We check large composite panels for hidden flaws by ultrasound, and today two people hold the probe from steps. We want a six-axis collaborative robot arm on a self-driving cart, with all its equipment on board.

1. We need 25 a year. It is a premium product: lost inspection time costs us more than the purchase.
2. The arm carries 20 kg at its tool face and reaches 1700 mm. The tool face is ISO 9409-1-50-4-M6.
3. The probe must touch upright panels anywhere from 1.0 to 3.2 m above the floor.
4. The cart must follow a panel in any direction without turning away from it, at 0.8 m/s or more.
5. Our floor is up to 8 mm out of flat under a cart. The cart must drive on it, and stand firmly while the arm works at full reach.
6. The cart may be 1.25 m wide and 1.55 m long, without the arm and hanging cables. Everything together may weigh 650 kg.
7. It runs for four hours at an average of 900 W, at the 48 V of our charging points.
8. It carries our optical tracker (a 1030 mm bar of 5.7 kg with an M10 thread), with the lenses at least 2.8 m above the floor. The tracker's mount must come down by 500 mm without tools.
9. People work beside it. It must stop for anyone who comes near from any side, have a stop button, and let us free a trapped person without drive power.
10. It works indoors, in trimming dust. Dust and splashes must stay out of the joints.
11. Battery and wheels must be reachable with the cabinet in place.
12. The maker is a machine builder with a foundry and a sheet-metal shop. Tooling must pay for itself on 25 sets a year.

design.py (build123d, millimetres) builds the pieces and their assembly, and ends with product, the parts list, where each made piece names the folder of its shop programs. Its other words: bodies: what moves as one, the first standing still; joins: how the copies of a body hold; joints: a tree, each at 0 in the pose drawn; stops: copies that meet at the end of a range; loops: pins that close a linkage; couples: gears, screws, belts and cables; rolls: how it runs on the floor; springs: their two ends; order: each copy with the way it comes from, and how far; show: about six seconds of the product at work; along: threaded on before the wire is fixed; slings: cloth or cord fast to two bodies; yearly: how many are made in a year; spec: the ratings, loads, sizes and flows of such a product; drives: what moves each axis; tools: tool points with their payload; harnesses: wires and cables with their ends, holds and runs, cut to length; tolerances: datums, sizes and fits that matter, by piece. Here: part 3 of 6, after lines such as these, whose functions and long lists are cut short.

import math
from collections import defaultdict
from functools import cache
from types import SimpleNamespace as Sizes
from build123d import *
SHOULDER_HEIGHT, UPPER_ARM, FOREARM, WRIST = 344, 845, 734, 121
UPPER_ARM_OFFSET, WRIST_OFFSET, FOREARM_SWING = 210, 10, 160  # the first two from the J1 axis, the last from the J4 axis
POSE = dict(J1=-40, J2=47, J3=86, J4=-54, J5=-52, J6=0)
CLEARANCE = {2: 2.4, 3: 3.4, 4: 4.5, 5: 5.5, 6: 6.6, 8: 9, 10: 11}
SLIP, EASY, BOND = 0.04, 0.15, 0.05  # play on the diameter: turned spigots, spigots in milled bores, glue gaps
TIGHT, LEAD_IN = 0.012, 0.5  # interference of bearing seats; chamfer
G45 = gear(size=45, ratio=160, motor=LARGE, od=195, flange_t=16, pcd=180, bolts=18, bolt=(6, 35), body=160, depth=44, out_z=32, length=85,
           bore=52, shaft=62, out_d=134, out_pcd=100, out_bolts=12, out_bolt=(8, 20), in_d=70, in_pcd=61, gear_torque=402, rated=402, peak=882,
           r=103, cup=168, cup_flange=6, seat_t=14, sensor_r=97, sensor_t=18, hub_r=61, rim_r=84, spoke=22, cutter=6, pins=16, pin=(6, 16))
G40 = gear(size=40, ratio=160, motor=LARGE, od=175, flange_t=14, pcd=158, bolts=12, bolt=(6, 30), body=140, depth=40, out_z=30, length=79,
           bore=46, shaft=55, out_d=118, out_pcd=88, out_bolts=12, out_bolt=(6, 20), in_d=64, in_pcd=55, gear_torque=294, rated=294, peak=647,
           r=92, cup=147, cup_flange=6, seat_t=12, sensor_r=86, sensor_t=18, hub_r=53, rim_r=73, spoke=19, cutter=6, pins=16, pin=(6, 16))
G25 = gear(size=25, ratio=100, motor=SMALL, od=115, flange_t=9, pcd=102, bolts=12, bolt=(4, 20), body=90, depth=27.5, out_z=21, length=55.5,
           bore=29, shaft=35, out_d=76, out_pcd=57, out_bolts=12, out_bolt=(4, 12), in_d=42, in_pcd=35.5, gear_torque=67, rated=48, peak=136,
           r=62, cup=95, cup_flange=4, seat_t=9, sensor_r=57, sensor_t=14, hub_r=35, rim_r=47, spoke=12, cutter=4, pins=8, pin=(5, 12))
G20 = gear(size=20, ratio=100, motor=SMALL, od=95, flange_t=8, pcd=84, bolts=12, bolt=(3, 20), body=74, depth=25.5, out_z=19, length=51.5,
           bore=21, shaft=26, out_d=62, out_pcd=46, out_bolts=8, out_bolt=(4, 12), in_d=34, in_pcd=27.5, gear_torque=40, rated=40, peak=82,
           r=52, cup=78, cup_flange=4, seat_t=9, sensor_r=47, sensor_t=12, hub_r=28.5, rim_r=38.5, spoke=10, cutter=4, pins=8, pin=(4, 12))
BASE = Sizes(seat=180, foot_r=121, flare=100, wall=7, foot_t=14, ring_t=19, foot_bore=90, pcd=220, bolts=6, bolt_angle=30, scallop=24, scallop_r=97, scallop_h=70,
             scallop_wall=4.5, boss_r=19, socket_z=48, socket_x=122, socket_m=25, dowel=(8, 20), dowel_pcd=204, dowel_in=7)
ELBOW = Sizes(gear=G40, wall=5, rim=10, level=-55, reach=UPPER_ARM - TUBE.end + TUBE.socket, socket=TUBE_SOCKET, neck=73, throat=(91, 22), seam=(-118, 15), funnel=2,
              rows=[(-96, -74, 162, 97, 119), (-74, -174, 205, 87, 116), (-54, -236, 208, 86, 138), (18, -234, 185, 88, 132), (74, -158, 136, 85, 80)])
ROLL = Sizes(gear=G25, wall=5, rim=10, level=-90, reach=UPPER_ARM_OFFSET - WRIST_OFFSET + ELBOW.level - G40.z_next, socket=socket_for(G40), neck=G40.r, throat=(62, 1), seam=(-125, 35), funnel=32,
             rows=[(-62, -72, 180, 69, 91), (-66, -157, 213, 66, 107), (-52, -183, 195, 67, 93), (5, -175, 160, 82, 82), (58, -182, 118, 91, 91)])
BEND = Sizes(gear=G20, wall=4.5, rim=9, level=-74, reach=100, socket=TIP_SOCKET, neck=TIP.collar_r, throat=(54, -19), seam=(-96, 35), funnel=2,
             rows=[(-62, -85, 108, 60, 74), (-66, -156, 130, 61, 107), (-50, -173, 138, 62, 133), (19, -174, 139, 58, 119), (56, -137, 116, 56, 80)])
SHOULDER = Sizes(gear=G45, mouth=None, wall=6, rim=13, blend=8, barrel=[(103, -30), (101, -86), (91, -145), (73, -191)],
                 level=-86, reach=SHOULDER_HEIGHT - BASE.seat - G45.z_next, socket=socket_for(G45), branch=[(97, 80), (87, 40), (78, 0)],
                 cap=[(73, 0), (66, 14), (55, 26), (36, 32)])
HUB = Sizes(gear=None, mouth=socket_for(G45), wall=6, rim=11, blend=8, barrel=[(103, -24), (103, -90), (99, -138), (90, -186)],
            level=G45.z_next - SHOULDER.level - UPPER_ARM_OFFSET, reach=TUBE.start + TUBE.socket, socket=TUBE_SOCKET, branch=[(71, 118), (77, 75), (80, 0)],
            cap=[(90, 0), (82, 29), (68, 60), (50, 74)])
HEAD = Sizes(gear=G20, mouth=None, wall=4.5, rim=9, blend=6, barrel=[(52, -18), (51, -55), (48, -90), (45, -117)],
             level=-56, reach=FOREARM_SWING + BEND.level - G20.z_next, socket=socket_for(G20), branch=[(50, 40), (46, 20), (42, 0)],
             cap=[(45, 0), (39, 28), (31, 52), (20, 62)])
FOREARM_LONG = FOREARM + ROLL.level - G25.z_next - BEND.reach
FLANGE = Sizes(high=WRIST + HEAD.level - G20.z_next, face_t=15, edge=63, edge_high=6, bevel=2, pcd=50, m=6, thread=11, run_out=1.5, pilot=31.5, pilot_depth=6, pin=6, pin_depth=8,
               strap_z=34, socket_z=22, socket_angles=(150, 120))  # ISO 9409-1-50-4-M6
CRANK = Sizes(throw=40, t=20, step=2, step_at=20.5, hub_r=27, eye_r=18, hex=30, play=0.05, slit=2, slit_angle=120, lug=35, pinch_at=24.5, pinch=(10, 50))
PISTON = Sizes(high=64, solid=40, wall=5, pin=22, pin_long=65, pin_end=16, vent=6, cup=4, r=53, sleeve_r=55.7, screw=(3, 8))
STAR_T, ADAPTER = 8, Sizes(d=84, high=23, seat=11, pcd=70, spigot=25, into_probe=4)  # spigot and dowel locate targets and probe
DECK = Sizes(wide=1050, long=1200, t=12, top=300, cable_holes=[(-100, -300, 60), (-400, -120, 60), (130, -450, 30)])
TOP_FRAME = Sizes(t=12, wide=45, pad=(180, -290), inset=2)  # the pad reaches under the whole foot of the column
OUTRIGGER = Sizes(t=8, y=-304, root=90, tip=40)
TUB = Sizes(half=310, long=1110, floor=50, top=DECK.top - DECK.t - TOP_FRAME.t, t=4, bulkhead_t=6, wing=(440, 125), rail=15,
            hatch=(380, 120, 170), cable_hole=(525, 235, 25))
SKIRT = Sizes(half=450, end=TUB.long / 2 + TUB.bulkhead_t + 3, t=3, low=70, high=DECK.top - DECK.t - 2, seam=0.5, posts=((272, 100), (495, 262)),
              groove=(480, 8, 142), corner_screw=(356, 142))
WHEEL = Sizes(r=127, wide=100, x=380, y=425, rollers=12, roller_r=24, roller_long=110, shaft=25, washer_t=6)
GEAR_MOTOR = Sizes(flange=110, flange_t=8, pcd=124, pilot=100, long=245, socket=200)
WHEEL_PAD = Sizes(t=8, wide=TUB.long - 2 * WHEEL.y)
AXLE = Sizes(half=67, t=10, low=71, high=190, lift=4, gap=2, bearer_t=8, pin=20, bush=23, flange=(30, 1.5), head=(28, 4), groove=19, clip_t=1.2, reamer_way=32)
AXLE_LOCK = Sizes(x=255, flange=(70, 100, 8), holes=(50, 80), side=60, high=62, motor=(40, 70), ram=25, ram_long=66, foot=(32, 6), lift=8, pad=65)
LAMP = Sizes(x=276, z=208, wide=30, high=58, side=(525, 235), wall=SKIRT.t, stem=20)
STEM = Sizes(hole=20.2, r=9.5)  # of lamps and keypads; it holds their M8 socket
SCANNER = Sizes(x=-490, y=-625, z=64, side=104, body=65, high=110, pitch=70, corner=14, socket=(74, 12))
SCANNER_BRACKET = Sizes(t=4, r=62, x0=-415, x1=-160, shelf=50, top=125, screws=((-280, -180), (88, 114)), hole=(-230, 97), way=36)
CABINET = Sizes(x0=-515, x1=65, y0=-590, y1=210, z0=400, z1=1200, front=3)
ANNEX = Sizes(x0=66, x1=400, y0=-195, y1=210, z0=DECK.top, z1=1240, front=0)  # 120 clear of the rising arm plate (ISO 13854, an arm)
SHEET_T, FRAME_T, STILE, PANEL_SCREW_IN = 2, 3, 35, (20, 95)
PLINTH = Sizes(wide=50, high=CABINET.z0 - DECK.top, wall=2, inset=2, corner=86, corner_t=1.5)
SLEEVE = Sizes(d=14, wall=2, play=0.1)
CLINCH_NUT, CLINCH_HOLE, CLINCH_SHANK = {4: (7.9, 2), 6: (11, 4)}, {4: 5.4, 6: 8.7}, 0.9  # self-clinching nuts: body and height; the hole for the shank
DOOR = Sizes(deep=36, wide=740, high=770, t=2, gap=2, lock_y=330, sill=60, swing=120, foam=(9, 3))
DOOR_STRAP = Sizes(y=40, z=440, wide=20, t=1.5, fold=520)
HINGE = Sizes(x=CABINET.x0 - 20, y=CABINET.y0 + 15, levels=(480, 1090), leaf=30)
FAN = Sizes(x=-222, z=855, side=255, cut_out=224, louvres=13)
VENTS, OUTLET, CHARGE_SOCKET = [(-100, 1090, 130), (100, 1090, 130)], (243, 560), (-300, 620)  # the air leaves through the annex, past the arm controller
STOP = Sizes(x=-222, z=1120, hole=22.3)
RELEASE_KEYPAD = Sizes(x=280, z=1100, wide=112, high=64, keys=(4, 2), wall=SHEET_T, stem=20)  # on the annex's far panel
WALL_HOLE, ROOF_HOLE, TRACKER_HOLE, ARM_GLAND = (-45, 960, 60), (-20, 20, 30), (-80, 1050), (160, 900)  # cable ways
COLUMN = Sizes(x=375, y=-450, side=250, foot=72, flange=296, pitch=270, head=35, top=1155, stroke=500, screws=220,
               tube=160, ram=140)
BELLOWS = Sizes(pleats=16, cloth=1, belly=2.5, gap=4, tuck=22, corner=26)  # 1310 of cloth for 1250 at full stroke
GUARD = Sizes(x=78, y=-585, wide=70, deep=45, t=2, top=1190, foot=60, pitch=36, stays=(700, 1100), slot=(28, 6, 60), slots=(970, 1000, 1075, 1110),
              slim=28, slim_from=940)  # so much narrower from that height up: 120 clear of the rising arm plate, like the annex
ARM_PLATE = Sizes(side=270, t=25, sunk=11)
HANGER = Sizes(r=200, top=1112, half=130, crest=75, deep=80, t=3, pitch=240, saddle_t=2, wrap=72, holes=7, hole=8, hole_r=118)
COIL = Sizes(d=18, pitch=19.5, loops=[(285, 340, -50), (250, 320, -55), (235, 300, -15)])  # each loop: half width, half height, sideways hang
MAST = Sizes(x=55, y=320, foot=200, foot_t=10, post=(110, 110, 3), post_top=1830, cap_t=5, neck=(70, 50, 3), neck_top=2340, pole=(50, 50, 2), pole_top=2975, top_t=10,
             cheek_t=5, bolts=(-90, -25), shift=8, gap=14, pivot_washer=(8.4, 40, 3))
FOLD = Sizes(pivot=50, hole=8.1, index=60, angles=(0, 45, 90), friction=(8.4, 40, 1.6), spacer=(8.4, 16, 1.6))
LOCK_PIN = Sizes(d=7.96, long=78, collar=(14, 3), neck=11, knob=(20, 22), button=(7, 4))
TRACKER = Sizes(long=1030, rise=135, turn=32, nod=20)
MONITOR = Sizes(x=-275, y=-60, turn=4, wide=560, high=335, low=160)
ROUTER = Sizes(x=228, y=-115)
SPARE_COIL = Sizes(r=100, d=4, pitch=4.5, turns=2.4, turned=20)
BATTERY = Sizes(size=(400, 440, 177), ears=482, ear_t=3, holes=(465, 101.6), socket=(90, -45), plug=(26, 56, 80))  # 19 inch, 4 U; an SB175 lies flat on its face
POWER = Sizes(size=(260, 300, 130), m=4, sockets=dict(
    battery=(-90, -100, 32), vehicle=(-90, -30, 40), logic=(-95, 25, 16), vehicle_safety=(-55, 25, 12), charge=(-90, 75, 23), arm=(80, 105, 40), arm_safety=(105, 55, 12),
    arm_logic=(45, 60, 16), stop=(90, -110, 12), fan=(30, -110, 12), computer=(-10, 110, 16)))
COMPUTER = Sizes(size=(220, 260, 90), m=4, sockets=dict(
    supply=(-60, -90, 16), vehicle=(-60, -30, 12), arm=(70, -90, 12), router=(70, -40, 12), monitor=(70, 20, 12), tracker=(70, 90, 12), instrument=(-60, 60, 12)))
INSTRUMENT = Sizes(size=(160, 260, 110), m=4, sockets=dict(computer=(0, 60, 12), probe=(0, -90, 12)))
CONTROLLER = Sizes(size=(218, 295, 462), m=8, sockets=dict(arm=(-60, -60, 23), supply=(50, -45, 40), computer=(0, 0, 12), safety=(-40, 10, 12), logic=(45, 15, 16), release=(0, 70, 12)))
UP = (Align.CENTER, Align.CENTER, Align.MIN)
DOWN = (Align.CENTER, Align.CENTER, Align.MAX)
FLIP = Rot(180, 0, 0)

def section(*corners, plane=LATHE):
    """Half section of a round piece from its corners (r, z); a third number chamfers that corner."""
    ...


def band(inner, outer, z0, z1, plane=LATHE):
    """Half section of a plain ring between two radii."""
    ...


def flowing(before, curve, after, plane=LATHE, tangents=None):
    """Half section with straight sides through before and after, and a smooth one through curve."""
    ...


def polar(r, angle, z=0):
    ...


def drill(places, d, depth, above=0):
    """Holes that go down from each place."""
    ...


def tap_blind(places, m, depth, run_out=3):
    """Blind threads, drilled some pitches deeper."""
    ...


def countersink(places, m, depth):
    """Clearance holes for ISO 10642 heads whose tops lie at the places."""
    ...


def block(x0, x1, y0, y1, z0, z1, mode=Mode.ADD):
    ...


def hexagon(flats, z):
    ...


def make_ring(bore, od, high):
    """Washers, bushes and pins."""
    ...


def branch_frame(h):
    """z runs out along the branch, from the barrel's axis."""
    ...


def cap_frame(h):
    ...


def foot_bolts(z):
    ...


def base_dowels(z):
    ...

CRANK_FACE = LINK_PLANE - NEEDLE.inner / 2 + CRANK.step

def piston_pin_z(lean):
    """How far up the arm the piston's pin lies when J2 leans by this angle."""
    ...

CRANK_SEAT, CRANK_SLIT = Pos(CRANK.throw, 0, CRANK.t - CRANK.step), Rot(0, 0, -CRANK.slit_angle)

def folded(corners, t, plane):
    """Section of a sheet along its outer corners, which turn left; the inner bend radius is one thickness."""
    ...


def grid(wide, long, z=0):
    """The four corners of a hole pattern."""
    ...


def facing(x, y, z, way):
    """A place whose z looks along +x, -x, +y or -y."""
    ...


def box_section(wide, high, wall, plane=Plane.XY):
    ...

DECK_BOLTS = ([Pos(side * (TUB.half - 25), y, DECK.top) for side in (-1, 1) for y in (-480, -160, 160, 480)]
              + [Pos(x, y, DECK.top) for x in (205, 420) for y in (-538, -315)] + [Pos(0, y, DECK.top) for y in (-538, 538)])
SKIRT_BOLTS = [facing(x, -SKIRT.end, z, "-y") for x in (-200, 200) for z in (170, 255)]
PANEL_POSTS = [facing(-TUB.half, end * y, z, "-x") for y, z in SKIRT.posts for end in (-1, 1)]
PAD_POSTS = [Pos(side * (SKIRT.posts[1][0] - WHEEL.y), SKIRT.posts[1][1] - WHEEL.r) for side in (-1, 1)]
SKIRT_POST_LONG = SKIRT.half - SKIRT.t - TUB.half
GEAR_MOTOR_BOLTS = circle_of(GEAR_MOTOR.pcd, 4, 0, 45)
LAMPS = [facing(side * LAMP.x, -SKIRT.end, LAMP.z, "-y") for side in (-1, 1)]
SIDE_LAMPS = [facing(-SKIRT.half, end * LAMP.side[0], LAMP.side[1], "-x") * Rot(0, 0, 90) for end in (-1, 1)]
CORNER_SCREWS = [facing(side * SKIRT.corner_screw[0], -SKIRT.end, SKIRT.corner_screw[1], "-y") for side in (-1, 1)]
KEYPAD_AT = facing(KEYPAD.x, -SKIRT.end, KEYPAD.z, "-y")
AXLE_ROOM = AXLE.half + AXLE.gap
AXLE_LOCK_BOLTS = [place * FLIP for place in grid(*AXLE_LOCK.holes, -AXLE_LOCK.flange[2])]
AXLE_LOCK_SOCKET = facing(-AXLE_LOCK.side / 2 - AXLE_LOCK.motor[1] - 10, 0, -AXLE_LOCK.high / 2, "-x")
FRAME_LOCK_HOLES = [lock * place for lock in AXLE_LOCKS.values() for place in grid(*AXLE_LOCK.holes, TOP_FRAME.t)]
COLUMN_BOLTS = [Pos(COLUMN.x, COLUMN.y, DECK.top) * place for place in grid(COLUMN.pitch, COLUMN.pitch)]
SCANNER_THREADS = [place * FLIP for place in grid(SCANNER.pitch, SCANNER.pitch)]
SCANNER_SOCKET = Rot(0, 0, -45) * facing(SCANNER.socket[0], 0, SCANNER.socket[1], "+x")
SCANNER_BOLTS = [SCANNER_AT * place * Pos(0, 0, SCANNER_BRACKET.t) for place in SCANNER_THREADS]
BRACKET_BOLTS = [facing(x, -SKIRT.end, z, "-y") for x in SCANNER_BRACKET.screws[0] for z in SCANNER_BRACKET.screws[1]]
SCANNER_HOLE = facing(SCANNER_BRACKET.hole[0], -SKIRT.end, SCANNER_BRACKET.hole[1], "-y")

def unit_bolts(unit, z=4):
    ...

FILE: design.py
def make_wheel_pad():
    """Backs the wall between floor, bulkhead and top frame against a wheel's tilting moment, and takes the drive's screws and a post of the side panel."""
    p, (y, z, d) = WHEEL_PAD, TUB.cable_hole
    with BuildPart() as pad:
        block(-p.wide / 2, p.wide / 2, TUB.floor + 2 * TUB.t + 1 - WHEEL.r, TUB.top - WHEEL.r, -p.t, 0)
        fillet(pad.edges().filter_by(Axis.Z), 8)
        drill([Pos()], GEAR_MOTOR.pilot + 0.6, p.t)
        drill(GEAR_MOTOR_BOLTS, 8, p.t)
        drill(PAD_POSTS, 6, p.t)
        drill([Pos(side * (WHEEL.y - y), z - WHEEL.r) for side in (-1, 1)], d + 15, p.t)
    return pad.part


def make_axle_cheek():
    """One side of the pendulum axle, about its pivot."""
    with BuildPart() as cheek:
        block(-TUB.half, TUB.half, AXLE.low - WHEEL.r, AXLE.high - WHEEL.r, 0, AXLE.t)
        drill([Pos(0, 0, AXLE.t)], AXLE.bush, AXLE.t)
    return cheek.part


def make_axle_end_plate():
    """Stands between the cheeks and takes a wheel drive."""
    with BuildPart() as plate:
        block(AXLE.t - AXLE.half, AXLE.half - AXLE.t, AXLE.low - WHEEL.r, AXLE.high - WHEEL.r, -AXLE.t, 0)
        drill([Pos()], GEAR_MOTOR.pilot + 0.6, AXLE.t)
        drill(GEAR_MOTOR_BOLTS, 8, AXLE.t)
    return plate.part


def make_axle_pad():
    """Lies between the cheeks, over a wheel drive, and takes a lock's ram."""
    with BuildPart() as pad:
        block(-AXLE_LOCK.pad, 0, AXLE.t - AXLE.half, AXLE.half - AXLE.t, -AXLE.t, 0)
    return pad.part


def make_axle_lock():
    """Worm case, gear motor and socket; it hangs from z = 0."""
    k = AXLE_LOCK
    with BuildPart() as case:
        Box(*k.flange, align=DOWN)
        Box(k.side, k.side, k.high, align=DOWN)
        fillet(case.edges().filter_by(Axis.Z), 6)
        with Locations(AXLE_LOCK_SOCKET):
            Cylinder(6, 10, align=DOWN)
            with Locations((0, 0, -10)):
                Cylinder(k.motor[0] / 2, k.motor[1], align=DOWN)
        drill([Pos(0, 0, -k.high) * FLIP], k.ram + 0.1, k.high - k.flange[2] + 2)
        drill(AXLE_LOCK_BOLTS, CLEARANCE[6], k.flange[2])
    return case.part


def make_axle_lock_ram():
    k, (foot, t) = AXLE_LOCK, AXLE_LOCK.foot
    with BuildPart() as ram:
        revolve(section((0, 0), (foot / 2, 0, 1), (foot / 2, t), (k.ram / 2, t), (k.ram / 2, k.ram_long), (0, k.ram_long)))
    return ram.part


def make_axle_bearer():
    """Stands across the tub, about the pivot."""
    half = TUB.half - TUB.t
    with BuildPart() as bearer:
        block(-half, half, TUB.floor + TUB.t - WHEEL.r, AXLE.high - WHEEL.r, 0, AXLE.bearer_t)
        chamfer(bearer.edges().filter_by(Axis.Z).group_by(Axis.Y)[0], 2 * TUB.t)
        drill([Pos(0, 0, AXLE.bearer_t)], AXLE.pin, AXLE.bearer_t)
    return bearer.part


AXLE_GRIP = AXLE_ROOM + AXLE.bearer_t
AXLE_CLIP = AXLE_GRIP + 0.4


def make_axle_pin():
    r, (head, high) = (AXLE.pin - SLIP) / 2, AXLE.head
    with BuildPart() as pin:
        revolve(section((0, -AXLE_GRIP - high), (head / 2, -AXLE_GRIP - high, LEAD_IN), (head / 2, -AXLE_GRIP), (r, -AXLE_GRIP), (r, AXLE_GRIP + 7, 1.5), (0, AXLE_GRIP + 7)))
        revolve(band(AXLE.groove / 2, AXLE.pin / 2, AXLE_CLIP, AXLE_CLIP + AXLE.clip_t + 0.1), mode=Mode.SUBTRACT)
    return pin.part


def make_axle_bush():
    (flange, t), r = AXLE.flange, (AXLE.pin + SLIP) / 2
    with BuildPart() as bush:
        revolve(section((r, -AXLE.t), (AXLE.bush / 2, -AXLE.t, LEAD_IN), (AXLE.bush / 2, 0), (flange / 2, 0), (flange / 2, t), (r, t, LEAD_IN)))
    return bush.part


def make_outrigger():
    """With the bulkhead's wing it carries the top frame's pad under the column."""
    o = OUTRIGGER
    with BuildPart() as gusset:
        with BuildSketch(Plane.XZ.offset(-o.y)):
            Polygon((TUB.half, TUB.top), (TUB.half, TUB.top - o.root), (TUB.half + 12, TUB.top - o.root), (TUB.wing[0], TUB.top - o.tip), (TUB.wing[0], TUB.top), align=None)
        extrude(amount=-o.t)
    return gusset.part


def make_scanner_bracket():
    """An angle along the skirt, whose shelf runs out into a round seat."""
    b, low = SCANNER_BRACKET, SCANNER.z - SCANNER_BRACKET.t
    with BuildPart() as bracket:
        extrude(folded([(-SKIRT.end - b.shelf, low), (-SKIRT.end, low), (-SKIRT.end, b.top)], b.t, Plane.YZ.offset(b.x0)), b.x1 - b.x0, dir=(1, 0, 0))
        with BuildSketch(Plane.XY.offset(low)):
            with Locations((SCANNER.x, SCANNER.y)):
                Circle(b.r)
            Polygon((SCANNER.x, SCANNER.y - b.r), (b.hole[0], -SKIRT.end - b.shelf), (b.hole[0], -SKIRT.end - 3 * b.t), (SCANNER.x, -SKIRT.end - 3 * b.t), align=None)
        extrude(amount=b.t)
        drill(SCANNER_BOLTS, CLEARANCE[6], b.t)
        drill(BRACKET_BOLTS, CLEARANCE[6], 0, b.t)
        drill([SCANNER_HOLE], TUB.cable_hole[2], 0, b.t)
    return bracket.part


def make_battery_rail():
    with BuildPart() as rail:
        block(0, BATTERY.size[0] - 20, -TUB.rail / 2, TUB.rail / 2, 0, TUB.rail)
    return rail.part


def make_top_frame():
    """Closes the tub, takes the deck's screws, and reaches out under the column, whose screws go into it. Its cross bar carries the axle's locks."""
    h, end, wide, (pad_x, pad_y) = TUB.half, TUB.long / 2 + TUB.bulkhead_t - 1, TOP_FRAME.wide, TOP_FRAME.pad
    side, front = DECK.wide / 2 - TOP_FRAME.inset, TOP_FRAME.inset - DECK.long / 2
    with BuildPart() as frame:
        with BuildSketch(Plane.XY.offset(TUB.top)) as outline:
            Polygon((-h, -end), (pad_x, -end), (pad_x, front), (side, front), (side, pad_y), (h, pad_y), (h, end), (-h, end), align=None)
            Polygon((wide - h, wide - end), (pad_x, wide - end), (pad_x, pad_y), (h - wide, pad_y), (h - wide, end - wide), (wide - h, end - wide), align=None, mode=Mode.SUBTRACT)
            with Locations((0, WHEEL.y)):
                Rectangle(2 * h, AXLE_LOCK.flange[1])
            fillet(outline.vertices(), 6)
        extrude(amount=TOP_FRAME.t)
        drill(DECK_BOLTS, 8, DECK.t + TOP_FRAME.t)
        drill(COLUMN_BOLTS, 10, DECK.t + TOP_FRAME.t)
        drill(FRAME_LOCK_HOLES, 6, TOP_FRAME.t)
    return frame.part


def make_bulkhead():
    """Its wings carry the column's tilting moment into the tub."""
    (reach, low), y0, y1 = TUB.wing, -TUB.long / 2 - TUB.bulkhead_t, -TUB.long / 2
    with BuildPart() as plate:
        block(-TUB.half, TUB.half, y0, y1, TUB.floor, TUB.top)
        block(-reach, reach, y0, y1, low, TUB.top)
        fillet([edge for edge in plate.edges().filter_by(Axis.Y) if edge.center().Z < TUB.top - 1], 8)
        drill(SKIRT_BOLTS + CORNER_SCREWS + BRACKET_BOLTS, 6, 10)
        drill([*LAMPS, KEYPAD_AT], 30, 10)
        drill([SCANNER_HOLE], SCANNER_BRACKET.way, 10)
        drill([facing(0, y0, WHEEL.r, "-y")], AXLE.reamer_way, 10)
    return plate.part


def make_skirt(near):
    s, (long, high, z), half = SKIRT, SKIRT.groove, SKIRT.half - SKIRT.t - SKIRT.seam
    with BuildPart() as skirt:
        block(-half, half, -s.end, s.t - s.end, s.low, s.high)
        block(-long / 2, long / 2, -s.end, s.t - s.end, z - high / 2, z + high / 2, mode=Mode.SUBTRACT)
        if near:
            block(TOP_FRAME.pad[0] - 8, s.half, -s.end, s.t - s.end, TUB.top - 2, s.high, mode=Mode.SUBTRACT)
        drill([SCANNER_HOLE], SCANNER_BRACKET.way, s.t)
        drill(SKIRT_BOLTS + CORNER_SCREWS + BRACKET_BOLTS, CLEARANCE[6], s.t)
        drill(LAMPS + [KEYPAD_AT] * near, STEM.hole, s.t)
    return skirt.part


def make_side_panel():
    """Comes off by four screws and two lamp plugs, and gives on to the wheels and the battery or the hatch; skirts and scanners stay on."""
    s = SKIRT
    with BuildPart() as panel:
        block(-s.half, s.t - s.half, -s.end, s.end, s.low, TUB.top - 2)
        fillet(panel.edges().filter_by(Axis.X), s.t)
        drill([post * Pos(0, 0, SKIRT_POST_LONG) for post in PANEL_POSTS], CLEARANCE[6] + 1, 0, s.t)
        drill(SIDE_LAMPS, STEM.hole, s.t)
    return panel.part


def make_skirt_post():
    with BuildPart() as post:
        extrude(hexagon(13, 0), SKIRT_POST_LONG)
        Cylinder(3, 10, align=DOWN)
        drill([Pos(0, 0, SKIRT_POST_LONG)], 6, 14)
    return post.part


def clip_stem(unit):
    """A barbed stem that clips into the sheet."""
    revolve(section((0, 0), (10, 0), (10, -unit.wall), (10.6, -unit.wall), (STEM.r, -9), (STEM.r, -unit.stem), (0, -unit.stem)))


def make_keypad(k):
    with BuildPart() as keypad:
        Box(k.wide, k.high, 6, align=UP)
        fillet(keypad.edges().filter_by(Axis.Z), 6)
        with GridLocations(k.wide / k.keys[0], k.high / k.keys[1], *k.keys):
            Cylinder(10, 9, align=UP)
        clip_stem(k)
    return keypad.part


def make_lamp():
    with BuildPart() as lamp:
        Box(LAMP.wide, LAMP.high, 9, align=UP)
        fillet(lamp.edges().filter_by(Axis.Z), 6)
        clip_stem(LAMP)
    return lamp.part


def make_scanner():
    s = SCANNER
    with BuildPart() as scanner:
        Box(s.side, s.side, s.body, align=UP)
        fillet(scanner.edges().filter_by(Axis.Z), s.corner)
        revolve(section((0, s.body), (40, s.body), (50, s.high - 8), (50, s.high, 3), (0, s.high)))
        with Locations(SCANNER_SOCKET):
            Cylinder(6, 12, align=DOWN)
        drill(SCANNER_THREADS, 6, 12)
    return scanner.part


def make_gear_motor():
    """A wheel drive that goes through the wall from outside. Its flange's face lies on z = 0, with the body below."""
    g = GEAR_MOTOR
    with BuildPart() as motor:
        Box(g.flange, g.flange, g.flange_t, align=DOWN)
        chamfer(motor.edges().filter_by(Axis.Z), 6)
        revolve(section((0, -g.long), (43, -g.long, 3), (43, -95), (g.pilot / 2, -95, 2), (g.pilot / 2, 0), (35, 0), (35, 8, 1), (0, 8)))
        drill(GEAR_MOTOR_BOLTS, CLEARANCE[8], g.flange_t)
        drill([Pos(0, 0, 8)], 35.1, 58)
    return motor.part


HUB_FACE = WHEEL.x - WHEEL.wide / 2 - TUB.half - GEAR_MOTOR.flange_t  # from the gear motor's flange to the wheel


def make_wheel_shaft():
    r, end = WHEEL.shaft / 2, HUB_FACE + 59
    with BuildPart() as shaft:
        revolve(section((0, -49.9), (17.5, -49.9), (17.5, HUB_FACE), (r, HUB_FACE), (r, end, 1), (0, end)))
        block(0, r + 3, -4, 4, HUB_FACE + 5, end - 5)  # DIN 6885 key 8 x 7
        drill([Pos(0, 0, end)], 10, 24)
    return shaft.part


def make_mecanum_wheel(hand):
    w = WHEEL
    ring, half = w.r - w.roller_r, w.roller_long / 2
    barrel = [(w.r - math.hypot(ring, s / math.sqrt(2)) - (s / half) ** 2 * 1.2, s) for s in (-half, -half / 2, 0, half / 2, half)]
    with BuildPart() as roller:
        revolve(flowing([(0, -half)], barrel, [(0, half)], Plane.YZ))
    with BuildPart() as wheel:
        side, cheek = w.wide / 2, w.wide / 2 - 9
        revolve(section((w.shaft / 2, -side), (45, -side), (60, -cheek - 4), (w.r - 9, -cheek - 4), (w.r - 9, -cheek), (45, -cheek), (45, cheek), (w.r - 9, cheek),
                        (w.r - 9, cheek + 4), (25, cheek + 4), (25, 60 - side), (w.shaft / 2, 60 - side)))
        with Locations(*[Rot(0, 0, 360 * k / w.rollers) * Pos(ring, 0, 0) * Rot(45 * hand, 0, 0) for k in range(w.rollers)]):
            add(roller.part)
        block(0, w.shaft / 2 + 3.3, -4, 4, -side, 60 - side, mode=Mode.SUBTRACT)
    return wheel.part


# ================================================================ cabinet and annex, in the cart's frame
END_T = SHEET_T + FRAME_T
MIDDLE_X, MIDDLE_Y, MIDDLE_Z = (CABINET.x0 + CABINET.x1) / 2, (CABINET.y0 + CABINET.y1) / 2, (CABINET.z0 + CABINET.z1) / 2
RAIL_LONG = dict(end=CABINET.x1 - CABINET.x0 - 2 * PLINTH.inset - 2, side=CABINET.y1 - CABINET.y0 - 2 * (PLINTH.inset + PLINTH.wide) - 1)
RAILS = dict(end=[Pos(MIDDLE_X, MIDDLE_Y + side * (RAIL_LONG["side"] + PLINTH.wide + 1) / 2, CABINET.z0) for side in (-1, 1)],
             side=[Pos(MIDDLE_X + side * (RAIL_LONG["end"] + 2 - PLINTH.wide) / 2, MIDDLE_Y, CABINET.z0) * Rot(0, 0, 90) for side in (-1, 1)])
POWER_AT, COMPUTER_AT, INSTRUMENT_AT = (facing(CABINET.x1 - SHEET_T, y, z, "-x") for y, z in ((-335, 740), (0, 790), (0, 560)))
WALL_NUTS = [at * place for unit, at in ((POWER, POWER_AT), (COMPUTER, COMPUTER_AT), (INSTRUMENT, INSTRUMENT_AT)) for place in unit_bolts(unit, 0)]
CONTROLLER_AT = Pos(250, (ANNEX.y0 + ANNEX.y1) / 2, DECK.top + SHEET_T)
COLUMN_AT, MAST_AT = Pos(COLUMN.x, COLUMN.y, DECK.top), Pos(MAST.x, MAST.y, DECK.top)
MONITOR_AT, ROUTER_AT = Pos(MONITOR.x, MONITOR.y, CABINET.z1) * Rot(0, 0, MONITOR.turn), Pos(ROUTER.x, ROUTER.y, ANNEX.z1)
DOOR_AT = Pos(CABINET.x0 - DOOR.gap - DOOR.deep, MIDDLE_Y, MIDDLE_Z)
STRAP_BOLTS = [facing(x, DOOR_STRAP.y, DOOR_STRAP.z, way) for x, way in ((DOOR_AT.position.X, "-x"), (CABINET.x0 + CABINET.front, "+x"))]
HINGES = [Pos(HINGE.x, HINGE.y, z) for z in HINGE.levels]
FRAME_LEAF_BOLTS = [facing(20, 0, -z, "+x") for z in (8, 22)]
DOOR_LEAF_BOLTS = [facing(0, 15, z, "+y") for z in (8, 22)]
UNDER_ROOF = [Pos(0, y, 0) * FLIP for y in (-50, 50)]


def rail_bolts(kind, z=0):
    return [Pos(side * (RAIL_LONG[kind] / 2 - 90), 0, z) for side in (-1, 1)]


PLINTH_BOLTS = [rail * place for kind in RAILS for rail in RAILS[kind] for place in rail_bolts(kind, SHEET_T)]
GUARD_BOLTS = [Pos(GUARD.x + GUARD.wide / 2 + side * GUARD.pitch / 2, GUARD.y + 35, DECK.top + GUARD.t) for side in (-1, 1)]
GUARD_STAYS = [facing(CABINET.x1 - SHEET_T, GUARD.y + 30, z, "-x") for z in GUARD.stays]
GUARD_NUTS = [facing(GUARD.x, GUARD.y + 30, z, "-x") for z in GUARD.stays]
MAST_BOLTS = grid(MAST.foot - 36, MAST.foot - 36, MAST.foot_t)


def on_deck(places):
    return [Pos(place.position.X, place.position.Y, DECK.top) for place in places]


DECK_TAPPED = {6: on_deck(GUARD_BOLTS), 8: on_deck(PLINTH_BOLTS + [CONTROLLER_AT * place for place in unit_bolts(CONTROLLER)]),
               10: on_deck([MAST_AT * place for place in MAST_BOLTS])}


def make_deck():
    with BuildPart() as deck:
        with BuildSketch(Plane.XY.offset(DECK.top - DECK.t)):
            RectangleRounded(DECK.wide, DECK.long, 10)
        extrude(amount=DECK.t)
        countersink(DECK_BOLTS, 8, DECK.t)
        drill(COLUMN_BOLTS, CLEARANCE[10], DECK.t)
        for m, places in DECK_TAPPED.items():
            drill(places, m, DECK.t)
        for x, y, d in DECK.cable_holes:
            drill([Pos(x, y, DECK.top)], d, DECK.t)
    return deck.part


def make_plinth_rail(kind):
    with BuildPart() as rail:
        extrude(box_section(PLINTH.wide, PLINTH.high, PLINTH.wall, Plane((0, 0, -PLINTH.high / 2), (0, 1, 0), (1, 0, 0))), RAIL_LONG[kind] / 2, both=True)
        drill(rail_bolts(kind), CLEARANCE[8], PLINTH.high)
    return rail.part


def make_plinth_corner():
    """Covers the mouth of an end rail; the rails' corner lies at the origin."""
    p, t = PLINTH, PLINTH.corner_t
    with BuildPart() as corner:
        extrude(folded([(-t - 0.5, p.corner), (-t - 0.5, -t), (p.corner, -t)], t, Plane.XY), p.high / 2 - 1, both=True)
    return corner.part


SLEEVE_ROOM = {"Plinth sleeve": PLINTH.high - 2 * PLINTH.wall, "Neck sleeve": MAST.neck[1] - 2 * MAST.neck[2], "Pole sleeve": MAST.pole[1] - 2 * MAST.pole[2],
               "Stop sleeve": MAST.neck[1] + 2 * FOLD.spacer[2] + SLEEVE.play}


def make_sleeve(room):
    """Stands inside a box section, so that the screw doesn't crush it."""
    return make_ring(SLEEVE.d - 2 * SLEEVE.wall, SLEEVE.d, room - SLEEVE.play)


def make_end_plug(wide, high, wall):
    """Closes a box section; its ribs are drawn as they lie squeezed"""
    with BuildPart() as plug:
        with BuildSketch():
            RectangleRounded(wide - 0.5, high - 0.5, 2 * wall)
        extrude(amount=2)
        extrude(box_section(wide - 2 * wall, high - 2 * wall, 2), -15)
    return plug.part


def shell(c):
    """Floor, back wall and roof in one fold; the annex's roof turns down to the cabinet's."""
    x0 = c.x0 + c.front
    corners = [(x0, c.z0), (c.x1, c.z0), (c.x1, c.z1), (x0, c.z1)] + [(x0, CABINET.z1 - 10)] * (c is ANNEX)
    extrude(folded(corners, SHEET_T, Plane.XZ.offset(-c.y0 - END_T)), c.y1 - c.y0 - 2 * END_T, dir=(0, 1, 0))


def make_cabinet_shell():
    with BuildPart() as body:
        shell(CABINET)
        drill(PLINTH_BOLTS, CLEARANCE[8], SHEET_T)
        drill(GUARD_STAYS, CLEARANCE[4], SHEET_T)
        for x, y, d in DECK.cable_holes[:2]:
            drill([Pos(x, y, CABINET.z0)], d, 0, SHEET_T)
        for y, z, d in (WALL_HOLE, *VENTS):
            drill([facing(CABINET.x1, y, z, "+x")], d, SHEET_T)
        drill([Pos(*ROOF_HOLE[:2], CABINET.z1)], ROOF_HOLE[2], SHEET_T)
        drill([MONITOR_AT * place for place in UNDER_ROOF], CLEARANCE[5], 0, SHEET_T)
        drill(WALL_NUTS, CLINCH_HOLE[4], SHEET_T)
    return body.part


def make_annex_shell():
    with BuildPart() as body:
        shell(ANNEX)
        drill([CONTROLLER_AT * place for place in unit_bolts(CONTROLLER, 0)], CLEARANCE[8], SHEET_T)
        drill([ROUTER_AT * place for place in UNDER_ROOF], CLEARANCE[5], 0, SHEET_T)
        drill([ROUTER_AT], 30, SHEET_T)
    return body.part


def panel_bolts(c, y, way):
    across, up = PANEL_SCREW_IN
    return [facing(x, y, z, way) for x in (c.x0 + across, c.x1 - across) for z in (c.z0 + up, c.z1 - up)]


def make_end_frame(c):
    with BuildPart() as frame:
        block(c.x0, c.x1, 0, FRAME_T, c.z0, c.z1)
        block(c.x0 + STILE, c.x1 - STILE, 0, FRAME_T, c.z0 + STILE, c.z1 - STILE, mode=Mode.SUBTRACT)
        fillet(frame.edges().filter_by(Axis.Y), 2 * SHEET_T)
        drill(panel_bolts(c, 0, "-y"), CLINCH_HOLE[6], FRAME_T)
    return frame.part


def make_panel(c, near):
    with BuildPart() as panel:
        block(c.x0, c.x1, 0, SHEET_T, c.z0, c.z1)
        fillet(panel.edges().filter_by(Axis.Y), 2 * SHEET_T)
        drill(panel_bolts(c, 0, "-y"), CLEARANCE[6], SHEET_T)
        if c is CABINET and near:
            with Locations((FAN.x, 0, FAN.z)):
                Box(FAN.cut_out, 10, FAN.cut_out, mode=Mode.SUBTRACT)
            drill([facing(STOP.x, 0, STOP.z, "-y")], STOP.hole, SHEET_T)
        elif c is CABINET:
            drill([facing(TRACKER_HOLE[0], 0, TRACKER_HOLE[1], "-y")], ROOF_HOLE[2], SHEET_T)
            drill([facing(CHARGE_SOCKET[0], 0, CHARGE_SOCKET[1], "-y")], STOP.hole, SHEET_T)
        elif near:
            drill([facing(ARM_GLAND[0], 0, ARM_GLAND[1], "-y")], 32.3, SHEET_T)
        else:
            with Locations((OUTLET[0], 0, OUTLET[1])):
                Box(FAN.cut_out, 10, FAN.cut_out, mode=Mode.SUBTRACT)
            drill([facing(RELEASE_KEYPAD.x, 0, RELEASE_KEYPAD.z, "-y")], STEM.hole, SHEET_T)
    return panel.part


def make_door_frame():
    c = CABINET
    with BuildPart() as frame:
        block(c.x0, c.x0 + c.front, c.y0 + END_T, c.y1 - END_T, c.z0, c.z1)
        block(c.x0, c.x0 + c.front, c.y0 + END_T + STILE, c.y1 - END_T - STILE, c.z0 + DOOR.sill, c.z1 - STILE, mode=Mode.SUBTRACT)
        drill(STRAP_BOLTS[1:], CLEARANCE[6], c.front)
        drill([hinge * place for hinge in HINGES for place in FRAME_LEAF_BOLTS], CLEARANCE[5], 0, c.front)
    return frame.part


def make_door():
    """A tray; its face lies on x = 0."""
    d, relief = DOOR, 2 * DOOR.t + 2
    with BuildPart() as door:
        extrude(folded([(d.deep, d.wide / 2), (0, d.wide / 2), (0, -d.wide / 2), (d.deep, -d.wide / 2)], d.t, Plane.XY), d.high / 2 - relief, both=True)
        extrude(folded([(d.deep, d.high / 2), (0, d.high / 2), (0, -d.high / 2), (d.deep, -d.high / 2)], d.t, Plane.XZ), d.wide / 2 - relief, both=True)
        drill([DOOR_AT.inverse() * hinge * place for hinge in HINGES for place in DOOR_LEAF_BOLTS], CLEARANCE[5], 0, d.t)
        drill([facing(0, d.lock_y, 0, "-x")], STOP.hole, d.t)
        drill([DOOR_AT.inverse() * STRAP_BOLTS[0]], CLEARANCE[6], d.t)
    return door.part


def make_door_seal():
    """Foam tape on the frame; the tray's edge squeezes it by a third."""
    wide, thick = DOOR.foam
    with BuildPart() as seal:
        with BuildSketch(Plane.YZ):
            Rectangle(DOOR.wide + 1, DOOR.high + wide - DOOR.t)
            Rectangle(DOOR.wide + 1 - 2 * wide, DOOR.high - wide - DOOR.t, mode=Mode.SUBTRACT)
        extrude(amount=-thick)
    return seal.part

def make_door_strap():
    """Webbing that lies folded in the shut door and stops it before the hinges do."""
    s, x0, x1 = DOOR_STRAP, DOOR_AT.position.X + DOOR.t, CABINET.x0
    with BuildPart() as strap:
        extrude(folded([(x0, s.y + 15), (x0, s.y - s.fold), (x1, s.y - s.fold), (x1, s.y + 15)], s.t, Plane.XY.offset(s.z)), s.wide / 2, both=True)
        drill(STRAP_BOLTS, CLEARANCE[6], 6)
    return strap.part


def make_frame_leaf():
    with BuildPart() as leaf:
        block(-10, 20, -10, 10, -HINGE.leaf, 0)
        block(10.1, 20, -14, 14, -HINGE.leaf, HINGE.leaf)
        Cylinder(3, HINGE.leaf - 4, align=UP)
        drill(FRAME_LEAF_BOLTS, 5, 11)
    return leaf.part


def make_door_leaf():
    with BuildPart() as leaf:
        Cylinder(10, HINGE.leaf, align=UP)
        block(-10, 10, 0, 15, 0, HINGE.leaf)
        drill([FLIP], 6.1, HINGE.leaf - 3)
        drill(DOOR_LEAF_BOLTS, 5, 10)
    return leaf.part


def make_lock_case():
    with BuildPart() as case:
        revolve(section((6.05, 5), (14, 5, 2), (14, 0), (11, 0), (11, -30), (6.05, -30)))
    return case.part


LOCK_GRIP = DOOR.deep + DOOR.gap + CABINET.front


def make_lock_plug():
    with BuildPart() as plug:
        revolve(section((0, 4), (6, 4), (6, -30.1), (9, -30.1), (9, -LOCK_GRIP), (0, -LOCK_GRIP)))
        block(-4, 4, -4, 4, -LOCK_GRIP - 3.5, 9)
        drill([Pos(0, 0, -LOCK_GRIP - 3.5) * FLIP], 6, 14)
    return plug.part


def make_lock_cam():
    """Its bevelled edges draw the door onto the seal."""
    with BuildPart() as cam:
        block(-11, 11, -9, 45, -LOCK_GRIP - 4, -LOCK_GRIP)
        face = cam.faces().sort_by(Axis.Z)[-1]
        chamfer(face.edges().sort_by(Axis.Y)[1:], 6, 2.5, reference=face)
        block(-4.05, 4.05, -4.05, 4.05, -LOCK_GRIP - 4, 0, mode=Mode.SUBTRACT)
    return cam.part


def make_filter(with_fan):
    f, body = FAN, FAN.cut_out - 0.4
    with BuildPart() as fan:
        Box(f.side, f.side, 22, align=UP)
        chamfer(fan.faces().sort_by(Axis.Z)[-1].edges(), 5)
        with Locations((0, 0, 22)), GridLocations(1, 17.5, 1, f.louvres):
            Box(f.side - 30, 8, 26, rotation=(25, 0, 0), mode=Mode.SUBTRACT)
        Box(body, body, 25, align=DOWN)
        with Locations((0, 0, -SHEET_T)), GridLocations(body, 120, 2, 2):  # catches
            Box(1.6, 20, 8, align=DOWN)
        if with_fan:
            Cylinder(88, 95, align=DOWN)
    return fan.part


def make_stop_button():
    with BuildPart() as button:
        revolve(flowing([(0, -55), (10, -55), (10, -14), (11, -14), (11, 0), (15, 0), (15, 10), (11, 12), (11, 20), (20, 20)], [(20, 27), (13, 33), (0, 35)], []))
    return button.part


def make_stop_plate():
    with BuildPart() as plate:
        with BuildSketch():
            with Locations((0, 36)):
                RectangleRounded(48, 26, 3)
            SlotCenterToCenter(16, 30, rotation=90)
            Circle(STOP.hole / 2, mode=Mode.SUBTRACT)
            with Locations((0, 22)):
                Rectangle(14, 10)
        extrude(amount=1)
    return plate.part


def make_gland():
    with BuildPart() as gland:
        revolve(section((0, -11), (16, -11), (16, 0), (17, 0), (17, 30, 6), (0, 30)))
        extrude(hexagon(36, 0), 7)
        Hole(6)
    return gland.part


def make_edge_grommet(hole, wall, lip=3):
    r = hole / 2
    with BuildPart() as grommet:
        revolve(section((r - 3, 2, 1), (r + 3, 2, 1), (r + 3, 0), (r, 0), (r, -wall), (r + lip, -wall), (r + lip, -wall - 2, 1), (r - 3, -wall - 2, 1)))
    return grommet.part


def make_monitor():
    """The screen looks along -x."""
    m = MONITOR
    with BuildPart() as monitor:
        block(-62, -40, -m.wide / 2, m.wide / 2, m.low, m.low + m.high)
        fillet(monitor.edges().filter_by(Axis.X), 6)
        block(-62, -61, 9 - m.wide / 2, m.wide / 2 - 9, m.low + 18, m.low + m.high - 9, mode=Mode.SUBTRACT)
        block(-40, -15, -170, 170, m.low + 40, m.low + 250)
    return monitor.part


def make_monitor_stand():
    with BuildPart() as stand:
        Box(190, 240, 12, align=UP)
        fillet(stand.edges().filter_by(Axis.Z), 25)
        block(-15, 15, -32, 32, 12, MONITOR.low + 210)
        drill(UNDER_ROOF, 5, 10)
    return stand.part


def make_keyboard():
    with BuildPart() as keyboard:
        Box(130, 400, 14, align=UP)
        fillet(keyboard.edges().filter_by(Axis.Z), 8)
        with Locations((0, 0, 14)), GridLocations(22, 1, 5, 1):
            Box(18, 380, 5, align=UP)
    return keyboard.part


def make_remote_control():
    with BuildPart() as remote:
        Box(48, 110, 55, align=UP)
        fillet(remote.edges().filter_by(Axis.Y), 5)
    return remote.part


def make_router():
    with BuildPart() as router:
        Box(215, 140, 42, align=UP)
        fillet(router.edges().filter_by(Axis.Z), 30)
        fillet(router.edges().group_by(Axis.Z)[-1], 14)
        with BuildSketch(Plane((-85, 45, 20))):
            SlotOverall(30, 10)
        extrude(amount=130)
        drill(UNDER_ROOF, 5, 10)
    return router.part


# ================================================================ lifting column, arm plate and cable hanger
COLUMN_HIGH = COLUMN.top - DECK.top
BELLOWS_HIGH = COLUMN_HIGH - COLUMN.foot - COLUMN.head
PLATE_AT = COLUMN_AT * Pos(0, 0, COLUMN_HIGH)
HANGER_AT = facing(COLUMN.x, COLUMN.y - ARM_PLATE.side / 2, HANGER.top - HANGER.r, "-y")  # the saddle's axis
HANGER_BOLTS = [Pos(side * HANGER.pitch / 2, COLUMN.top + ARM_PLATE.t / 2 - HANGER.top + HANGER.r, 0) for side in (-1, 1)]


def make_column():
    c = COLUMN
    with BuildPart() as column:
        Box(c.flange, c.flange, 10, align=UP)
        Box(c.side, c.side, c.foot, align=UP)
        Box(c.tube, c.tube, COLUMN_HIGH - c.head, align=UP)
        fillet(column.edges().filter_by(Axis.Z), 8)
        with Locations((0, 0, c.foot)):
            Box(c.ram + 0.2, c.ram + 0.2, COLUMN_HIGH, align=UP, mode=Mode.SUBTRACT)
        drill(grid(c.pitch, c.pitch, 10), CLEARANCE[10], 10)
    return column.part


def make_column_ram():
    c = COLUMN
    with BuildPart() as ram:
        block(-c.side / 2 - 5, c.side / 2 + 5, -c.side / 2 - 5, c.side / 2 + 5, COLUMN_HIGH - c.head, COLUMN_HIGH)
        extrude(box_section(c.ram, c.ram, 6, Plane.XY.offset(c.foot + 2)), BELLOWS_HIGH - 2)
        drill(grid(c.screws, c.screws, COLUMN_HIGH), 10, 22)
    return ram.part


def make_bellows():
    """A fabric sleeve of broad bands; the cloth for the stroke lies in narrow tucks between them."""
    b, pitch = BELLOWS, BELLOWS_HIGH / BELLOWS.pleats
    edge, root = COLUMN.side / 2 - b.belly, COLUMN.side / 2 - b.tuck
    with BuildPart() as bellows:
        with BuildSketch(mode=Mode.PRIVATE) as plan:
            RectangleRounded(COLUMN.side, COLUMN.side, b.corner)
        with BuildSketch(Plane.XZ):
            for cloth, mode in ((0, Mode.ADD), (b.cloth, Mode.SUBTRACT)):
                low, high = (edge - cloth, b.gap / 2 + cloth), (edge - cloth, pitch - b.gap / 2 - cloth)
                with BuildLine(mode=Mode.PRIVATE) as pleat:
                    Polyline(high, (root, pitch - cloth), (root - b.cloth, pitch - cloth), (root - b.cloth, cloth), (root, cloth), low)
                    SagittaArc(low, high, -b.belly)
                with Locations(*[(0, pitch * k) for k in range(b.pleats)]):
                    add(Face(pleat.wire()), mode=mode)
        sweep(path=plan.sketch.wire())
    return bellows.part


def make_cable_guard():
    """A channel on a folded foot; it screens the arm's cable loop, and has slots for cable ties. Beside the rising arm plate and hanger only a narrower angle is left."""
    g = GUARD
    with BuildPart() as guard:
        extrude(folded([(g.x, g.y + g.deep), (g.x, g.y), (g.x + g.wide, g.y), (g.x + g.wide, g.y + g.deep)], g.t, Plane.XY.offset(g.top)), g.top - DECK.top - 8, dir=(0, 0, -1))
        extrude(folded([(g.y, DECK.top + 10), (g.y, DECK.top), (g.y + g.foot, DECK.top)], g.t, Plane.YZ.offset(g.x + g.wide / 2)), g.wide / 2 - 6, both=True)
        drill(GUARD_BOLTS, CLEARANCE[6], g.t)
        drill(GUARD_NUTS, CLINCH_HOLE[4], g.t)
        block(g.x + g.wide - g.slim, g.x + g.wide, g.y, g.y + g.deep, g.slim_from, g.top, mode=Mode.SUBTRACT)
        with BuildSketch(Plane.XZ.offset(-g.y)):
            with Locations(*[(g.x + (g.wide - g.slim) / 2, z) for z in g.slots]):
                SlotOverall(*g.slot)
        extrude(amount=-g.t, mode=Mode.SUBTRACT)
    return guard.part


def make_arm_plate():
    t = ARM_PLATE.t
    with BuildPart() as plate:
        Box(ARM_PLATE.side, ARM_PLATE.side, t, align=UP)
        fillet(plate.edges().filter_by(Axis.Z), 5)
        drill(grid(COLUMN.screws, COLUMN.screws, t), CLEARANCE[10], t)
        drill(grid(COLUMN.screws, COLUMN.screws, t), 17, ARM_PLATE.sunk)
        drill(foot_bolts(t), 10, t)
        drill(base_dowels(t), BASE.dowel[0], t)
        tap_blind([PLATE_AT.inverse() * HANGER_AT * place for place in HANGER_BOLTS], 6, 11)
    return plate.part


def make_hanger_back():
    h = HANGER
    low, top = polar(h.r, 90 - h.wrap / 2)[1] - 8, COLUMN.top + ARM_PLATE.t - h.top + h.r
    with BuildPart() as plate:
        block(-ARM_PLATE.side / 2, ARM_PLATE.side / 2, low, top, 0, h.t)
        Hole(h.r - 6)
        drill(HANGER_BOLTS, CLEARANCE[6], 0, h.t)
    return plate.part


def make_hanger_saddle():
    h = HANGER
    with BuildPart() as saddle:
        revolve(band(h.r - h.saddle_t, h.r, 0, h.deep, Plane.XZ.rotated((0, 0, 90 - h.wrap / 2))), revolution_arc=h.wrap)
    return saddle.part


def make_hanger_front():
    h = HANGER
    x, y, _ = polar(h.r - 6, 88 - h.wrap / 2)
    with BuildPart() as plate:
        with BuildSketch():
            with BuildLine():
                ThreePointArc((x, y), (0, h.r - 6), (-x, y))
                ThreePointArc((h.half, y), (0, h.r + h.crest), (-h.half, y))
                Line((x, y), (h.half, y))
                Line((-x, y), (-h.half, y))
            make_face()
            with Locations((0, h.r + h.crest - h.half)), PolarLocations(h.hole_r, h.holes, 15, 150, endpoint=True):
                Circle(h.hole / 2, mode=Mode.SUBTRACT)
        extrude(amount=h.t)
    return plate.part


def make_cable_coil():
    """Three loops over the saddle, and a tail with its plug."""
    top, first, points = HANGER.r + COIL.d / 2 - 0.2, HANGER.t + 10.5, []
    for k, (wide, high, hang) in enumerate(COIL.loops):
        points += [polar(top, 90 - angle, first + COIL.pitch * (k + angle / 360)) for angle in (-16, 0, 16)]
        for angle in range(45, 330, 30):
            x, y, _ = polar(1, 90 - angle)
            x, y = wide * x + hang * (1 - y) * (2 + y) / 2, top + high * (y - 1)
            clear = max(1, (top + 4) / math.hypot(x, y))
            points.append((clear * x, clear * y, first + COIL.pitch * (k + angle / 360)))
    last = first + COIL.pitch * len(COIL.loops)
    points += [polar(top, 90 - angle, last) for angle in (-16, 0, 16)]
    points += [(x, top - drop, last + out) for x, drop, out in ((160, 62, 2), (220, 170, 6), (245, 330, 12), (240, 480, 16), (265, 620, 18))]
    path = Edge.make_spline([Vector(p) for p in points])
    with BuildPart() as coil:
        sweep(Face(Wire.make_circle(COIL.d / 2, Plane(path @ 0, z_dir=path % 0))), path)
        with Locations(Plane(path @ 1, z_dir=path % 1)):
            Cylinder(COIL.d / 2 + 3, 70)
    return coil.part


# ================================================================ mast and tracker
POST_LONG = MAST.post_top - DECK.top - MAST.foot_t
NECK_LONG = MAST.neck_top - MAST.post_top - MAST.cap_t
POLE_LONG = MAST.pole_top - MAST.neck_top - MAST.gap
POLE_SHIFT = (MAST.pole[0] - MAST.neck[0]) / 2
POLE_HOLES = (FOLD.pivot, FOLD.pivot + FOLD.index)
STOP_AWAY = (MAST.pole[0] + SLEEVE.d) / 2
# Places on a cheek.
FOLD_PIVOT, FOLD_STOP = Pos(POLE_SHIFT, FOLD.pivot), Pos(POLE_SHIFT + STOP_AWAY, FOLD.pivot - STOP_AWAY)
FOLD_INDEX = [FOLD_PIVOT * Pos(polar(FOLD.index, 90 - angle)) for angle in FOLD.angles]
CHEEK_BOLTS = [Pos(POLE_SHIFT, level) for level in MAST.bolts]


def mast_bolts(levels, z=0):
    return [facing(POLE_SHIFT, -MAST.neck[1] / 2, z + level, "-y") for level in levels]


def mast_plate(side, t, bore, bolts=()):
    with BuildPart() as plate:
        with BuildSketch():
            RectangleRounded(side, side, 8)
        extrude(amount=t)
        Hole(bore / 2)
        if bolts:
            drill(bolts, CLEARANCE[10], t)
    return plate.part


def make_mast_foot():
    return mast_plate(MAST.foot, MAST.foot_t, 20, MAST_BOLTS)


def make_mast_post_cap():
    return mast_plate(MAST.post[0] + 4, MAST.cap_t, 20)


def make_mast_top_plate():
    return mast_plate(MAST.pole[0] + 14, MAST.top_t, 10)


def make_mast_post():
    with BuildPart() as post:
        extrude(box_section(*MAST.post), POST_LONG)
    return post.part


def make_mast_neck():
    with BuildPart() as neck:
        extrude(box_section(*MAST.neck), NECK_LONG)
        drill(mast_bolts(MAST.bolts, NECK_LONG), CLEARANCE[8], MAST.neck[1])
    return neck.part


def make_mast_pole():
    with BuildPart() as pole:
        extrude(box_section(*MAST.pole, Plane((POLE_SHIFT, 0, 0))), POLE_LONG)
        drill(mast_bolts(POLE_HOLES, -MAST.gap), FOLD.hole, MAST.pole[1])
    return pole.part


def make_mast_cheek():
    half = MAST.neck[0] / 2
    with BuildPart() as cheek:
        with BuildSketch():
            with BuildLine():
                Polyline((0, 135), (-half, 135), (-half, -115), (half, -115), (half, -20), (60, 25))
                ThreePointArc((60, 25), (62, 98), (0, 135))
            make_face()
        extrude(amount=MAST.cheek_t)
        drill([*CHEEK_BOLTS, FOLD_STOP], CLEARANCE[8], 0, MAST.cheek_t)
        drill([FOLD_PIVOT, *FOLD_INDEX], FOLD.hole, 0, MAST.cheek_t)
    return cheek.part


def make_lock_pin():
    # Its two balls are drawn pulled in
    p = LOCK_PIN
    (collar, collar_t), (knob, high), (button, proud) = p.collar, p.knob, p.button
    with BuildPart() as pin:
        revolve(section((0, -p.long), (p.d / 2, -p.long, 1), (p.d / 2, 0), (collar / 2, 0), (collar / 2, collar_t), (p.neck / 2, 2 * collar_t), (p.neck / 2, high / 2),
                        (knob / 2, high - collar_t), (knob / 2, high, 1), (button / 2, high), (button / 2, high + proud, LEAD_IN), (0, high + proud)))
    return pin.part


TRACKER_ON_HEAD = Pos(0, 0, TRACKER.rise - 45) * Rot(0, 0, TRACKER.turn) * Rot(TRACKER.nod, 0, 0)


def make_tilt_head():
    """A geared head with its knobs, and a stud on its platform."""
    with BuildPart() as head:
        revolve(section((0, 0), (32, 0), (32, 25, 4), (24, 25), (24, 62), (0, 62)))
        with Locations(TRACKER_ON_HEAD):
            Box(90, 70, 14, align=DOWN)
            Cylinder(5, 12, align=UP)
        with Locations(TRACKER_ON_HEAD * Pos(0, 0, -36) * Rot(0, 90, 0)):
            Cylinder(26, 76)
            Cylinder(7, 170)
            with Locations((0, 0, -85), (0, 0, 75)):
                Cylinder(19, 32)
        drill([FLIP], 10, 16)
    return head.part


def make_spare_coil():
    """The tracker's trigger lead, coiled about z; its turns hang by their +x side."""
    c = SPARE_COIL
    path = Pos(0, 0, -c.turns * c.pitch / 2) * Rot(0, 0, -180 * c.turns) * Edge.make_helix(c.pitch, c.turns * c.pitch, c.r)
    with BuildPart() as coil:
        sweep(Face(Wire.make_circle(c.d / 2, Plane(path @ 0, z_dir=path % 0))), path, is_frenet=True)
    return coil.part


def make_tracker():
    """A bar with a camera pod at each end; it looks along -y."""
    half = TRACKER.long / 2
    rows = [(-half + 100, 38, 36), (-260, 48, 42), (0, 75, 58), (260, 48, 42), (half - 100, 38, 36)]
    with BuildPart() as tracker:
        loft([Plane((x, 0, 62), (0, 1, 0), (1, 0, 0)) * Face(Wire([Edge.make_ellipse(deep, high)])) for x, deep, high in rows])
        Box(110, 70, 30, align=UP)
        for side in (-1, 1):
            pod = facing(side * (half - 62), -70, 62, "-y")
            with BuildSketch(Plane(pod)):
                RectangleRounded(124, 104, 40)
            extrude(amount=-135)
            drill([pod], 84, 5)
            drill([pod], 40, 16)
        drill([FLIP], 10, 14)
    return tracker.part


# ================================================================ where each copy goes, on which body, and in which order
PLACES, BODIES, JOINS, JOINTS, COUPLES, DRIVES = defaultdict(list), defaultdict(list, cart=[]), [], [], [], []
BALANCER_GRIPS, TIE_MOUNTS = {}, {}
TOP, BOTTOM = (0, 0, 1), (0, 0, -1)


def point(frame, *at):
    return [round(v, 3) for v in (frame * Pos(*at)).position]


def way(frame, direction=TOP):
    return [round(v, 6) for v in (frame * Pos(direction)).position - frame.position]


def put(piece, body, *places):
    """Sets copies of a piece and gives their names."""
    names = [f"{piece}-{len(PLACES[piece]) + k + 1}" for k in range(len(places))]
    PLACES[piece] += places
    BODIES[body] += names
    return names


def step(steps, names, frame, side=TOP, travel=300):
    steps.append({"put": names, "from": way(frame, side), "travel": travel})


def fit(steps, piece, body, place, side=TOP, travel=300, **joined):
    """One copy comes from that side of its place; press=other, glue=other and so on join it."""
    name, = put(piece, body, place)
    step(steps, [name], place, side, travel)
    JOINS.extend([name, other, kind] for kind, other in joined.items())
    return name


def screws(steps, head, size, body, places, aside=None, lock="thread lock"):
    """Screws of one size; those that point the same way go in together. In a tight place they come from aside."""
    ways = defaultdict(list)
    for name, place in zip(put(f"{head} screw M{size[0]}x{size[1]}, {lock}", body, *places), places):
        ways[tuple(way(place))].append(name)
    for direction, names in ways.items():
        lift = size[1] + 5
        steps.append({"put": names, "path": [[lift * v for v in direction], list(aside)]} if aside else {"put": names, "from": list(direction), "travel": lift})


def group(steps, name, inner, frame, side=TOP, travel=300):
    steps.append({"group": name, "steps": inner})
    step(steps, ["@" + name], frame, side, travel)


def fit_tie_mount(steps, name, body, place, surface):
    TIE_MOUNTS[name] = fit(steps, "Tie mount", body, place, glue=surface), place


def on(frame, places):
    return [frame * place for place in places]


def hinge(name, fixed, moves, frame, **more):
    JOINTS.append({"name": name, "type": "hinge", "on": fixed, "moves": moves, "at": point(frame, 0, 0, 0), "axis": way(frame), **more})


# ---------------------------------------------------------------- the arm's frames
def axis(name, g, frame, turn, case, output):
    """A drive: its frame, that of its output, and the bodies that carry the two."""
    return Sizes(name=name, gear=g, frame=frame, out=frame * Rot(0, 0, turn), case=case, output=output)


def housing_on(joint, h):
    """The frame of a housing whose branch sits on a joint's sensor."""
    return joint.out * Pos(0, 0, joint.gear.z_next + h.reach) * Rot(0, 90, 0) * Pos(0, 0, -h.level)


J1 = axis("J1", G45, PLATE_AT * Pos(0, 0, ARM_PLATE.t + BASE.seat), POSE["J1"] - 90, "base", "shoulder")
J2 = axis("J2", G45, housing_on(J1, SHOULDER), 180 - POSE["J2"], "shoulder", "upper arm")
HUB_AT = J2.out * Pos(0, 0, G45.z_next) * FLIP
TUBE_AT = HUB_AT * branch_frame(HUB) * Rot(0, 0, 90)
J3 = axis("J3", G40, HUB_AT * Pos(UPPER_ARM, 0, HUB.level - ELBOW.level) * Rot(0, 0, 180), 180 + POSE["J3"], "upper arm", "elbow")
J4 = axis("J4", G25, housing_on(J3, ROLL), POSE["J4"], "elbow", "forearm")
FOREARM_AT = J4.out * Pos(0, 0, G25.z_next)
J5 = axis("J5", G20, FOREARM_AT * Plane((FOREARM_SWING + BEND.level, 0, FOREARM_LONG + BEND.reach), (0, 0, -1), (-1, 0, 0)).location, 180 + POSE["J5"], "forearm", "wrist")
J6 = axis("J6", G20, housing_on(J5, HEAD), POSE["J6"], "wrist", "flange")
FLANGE_AT = J6.out * Pos(0, 0, G20.z_next)
TOOL_AT = FLANGE_AT * Pos(0, 0, FLANGE.high)
PROBE_AT = TOOL_AT * Pos(0, 0, ADAPTER.high + STAR_T)
ANCHOR_AT = J2.frame * cap_frame(SHOULDER)
CRANK_AT = J2.frame * Rot(0, 0, 180) * Pos(0, 0, CRANK_FACE - CRANK.t)
CRANK_PIN_AT = CRANK_AT * CRANK_SEAT
PISTON_AT = TUBE_AT * Pos(0, 0, piston_pin_z(POSE["J2"]) - PISTON.pin)
PISTON_PIN_AT = PISTON_AT * Pos(0, 0, PISTON.pin) * Rot(90, 0, 0)
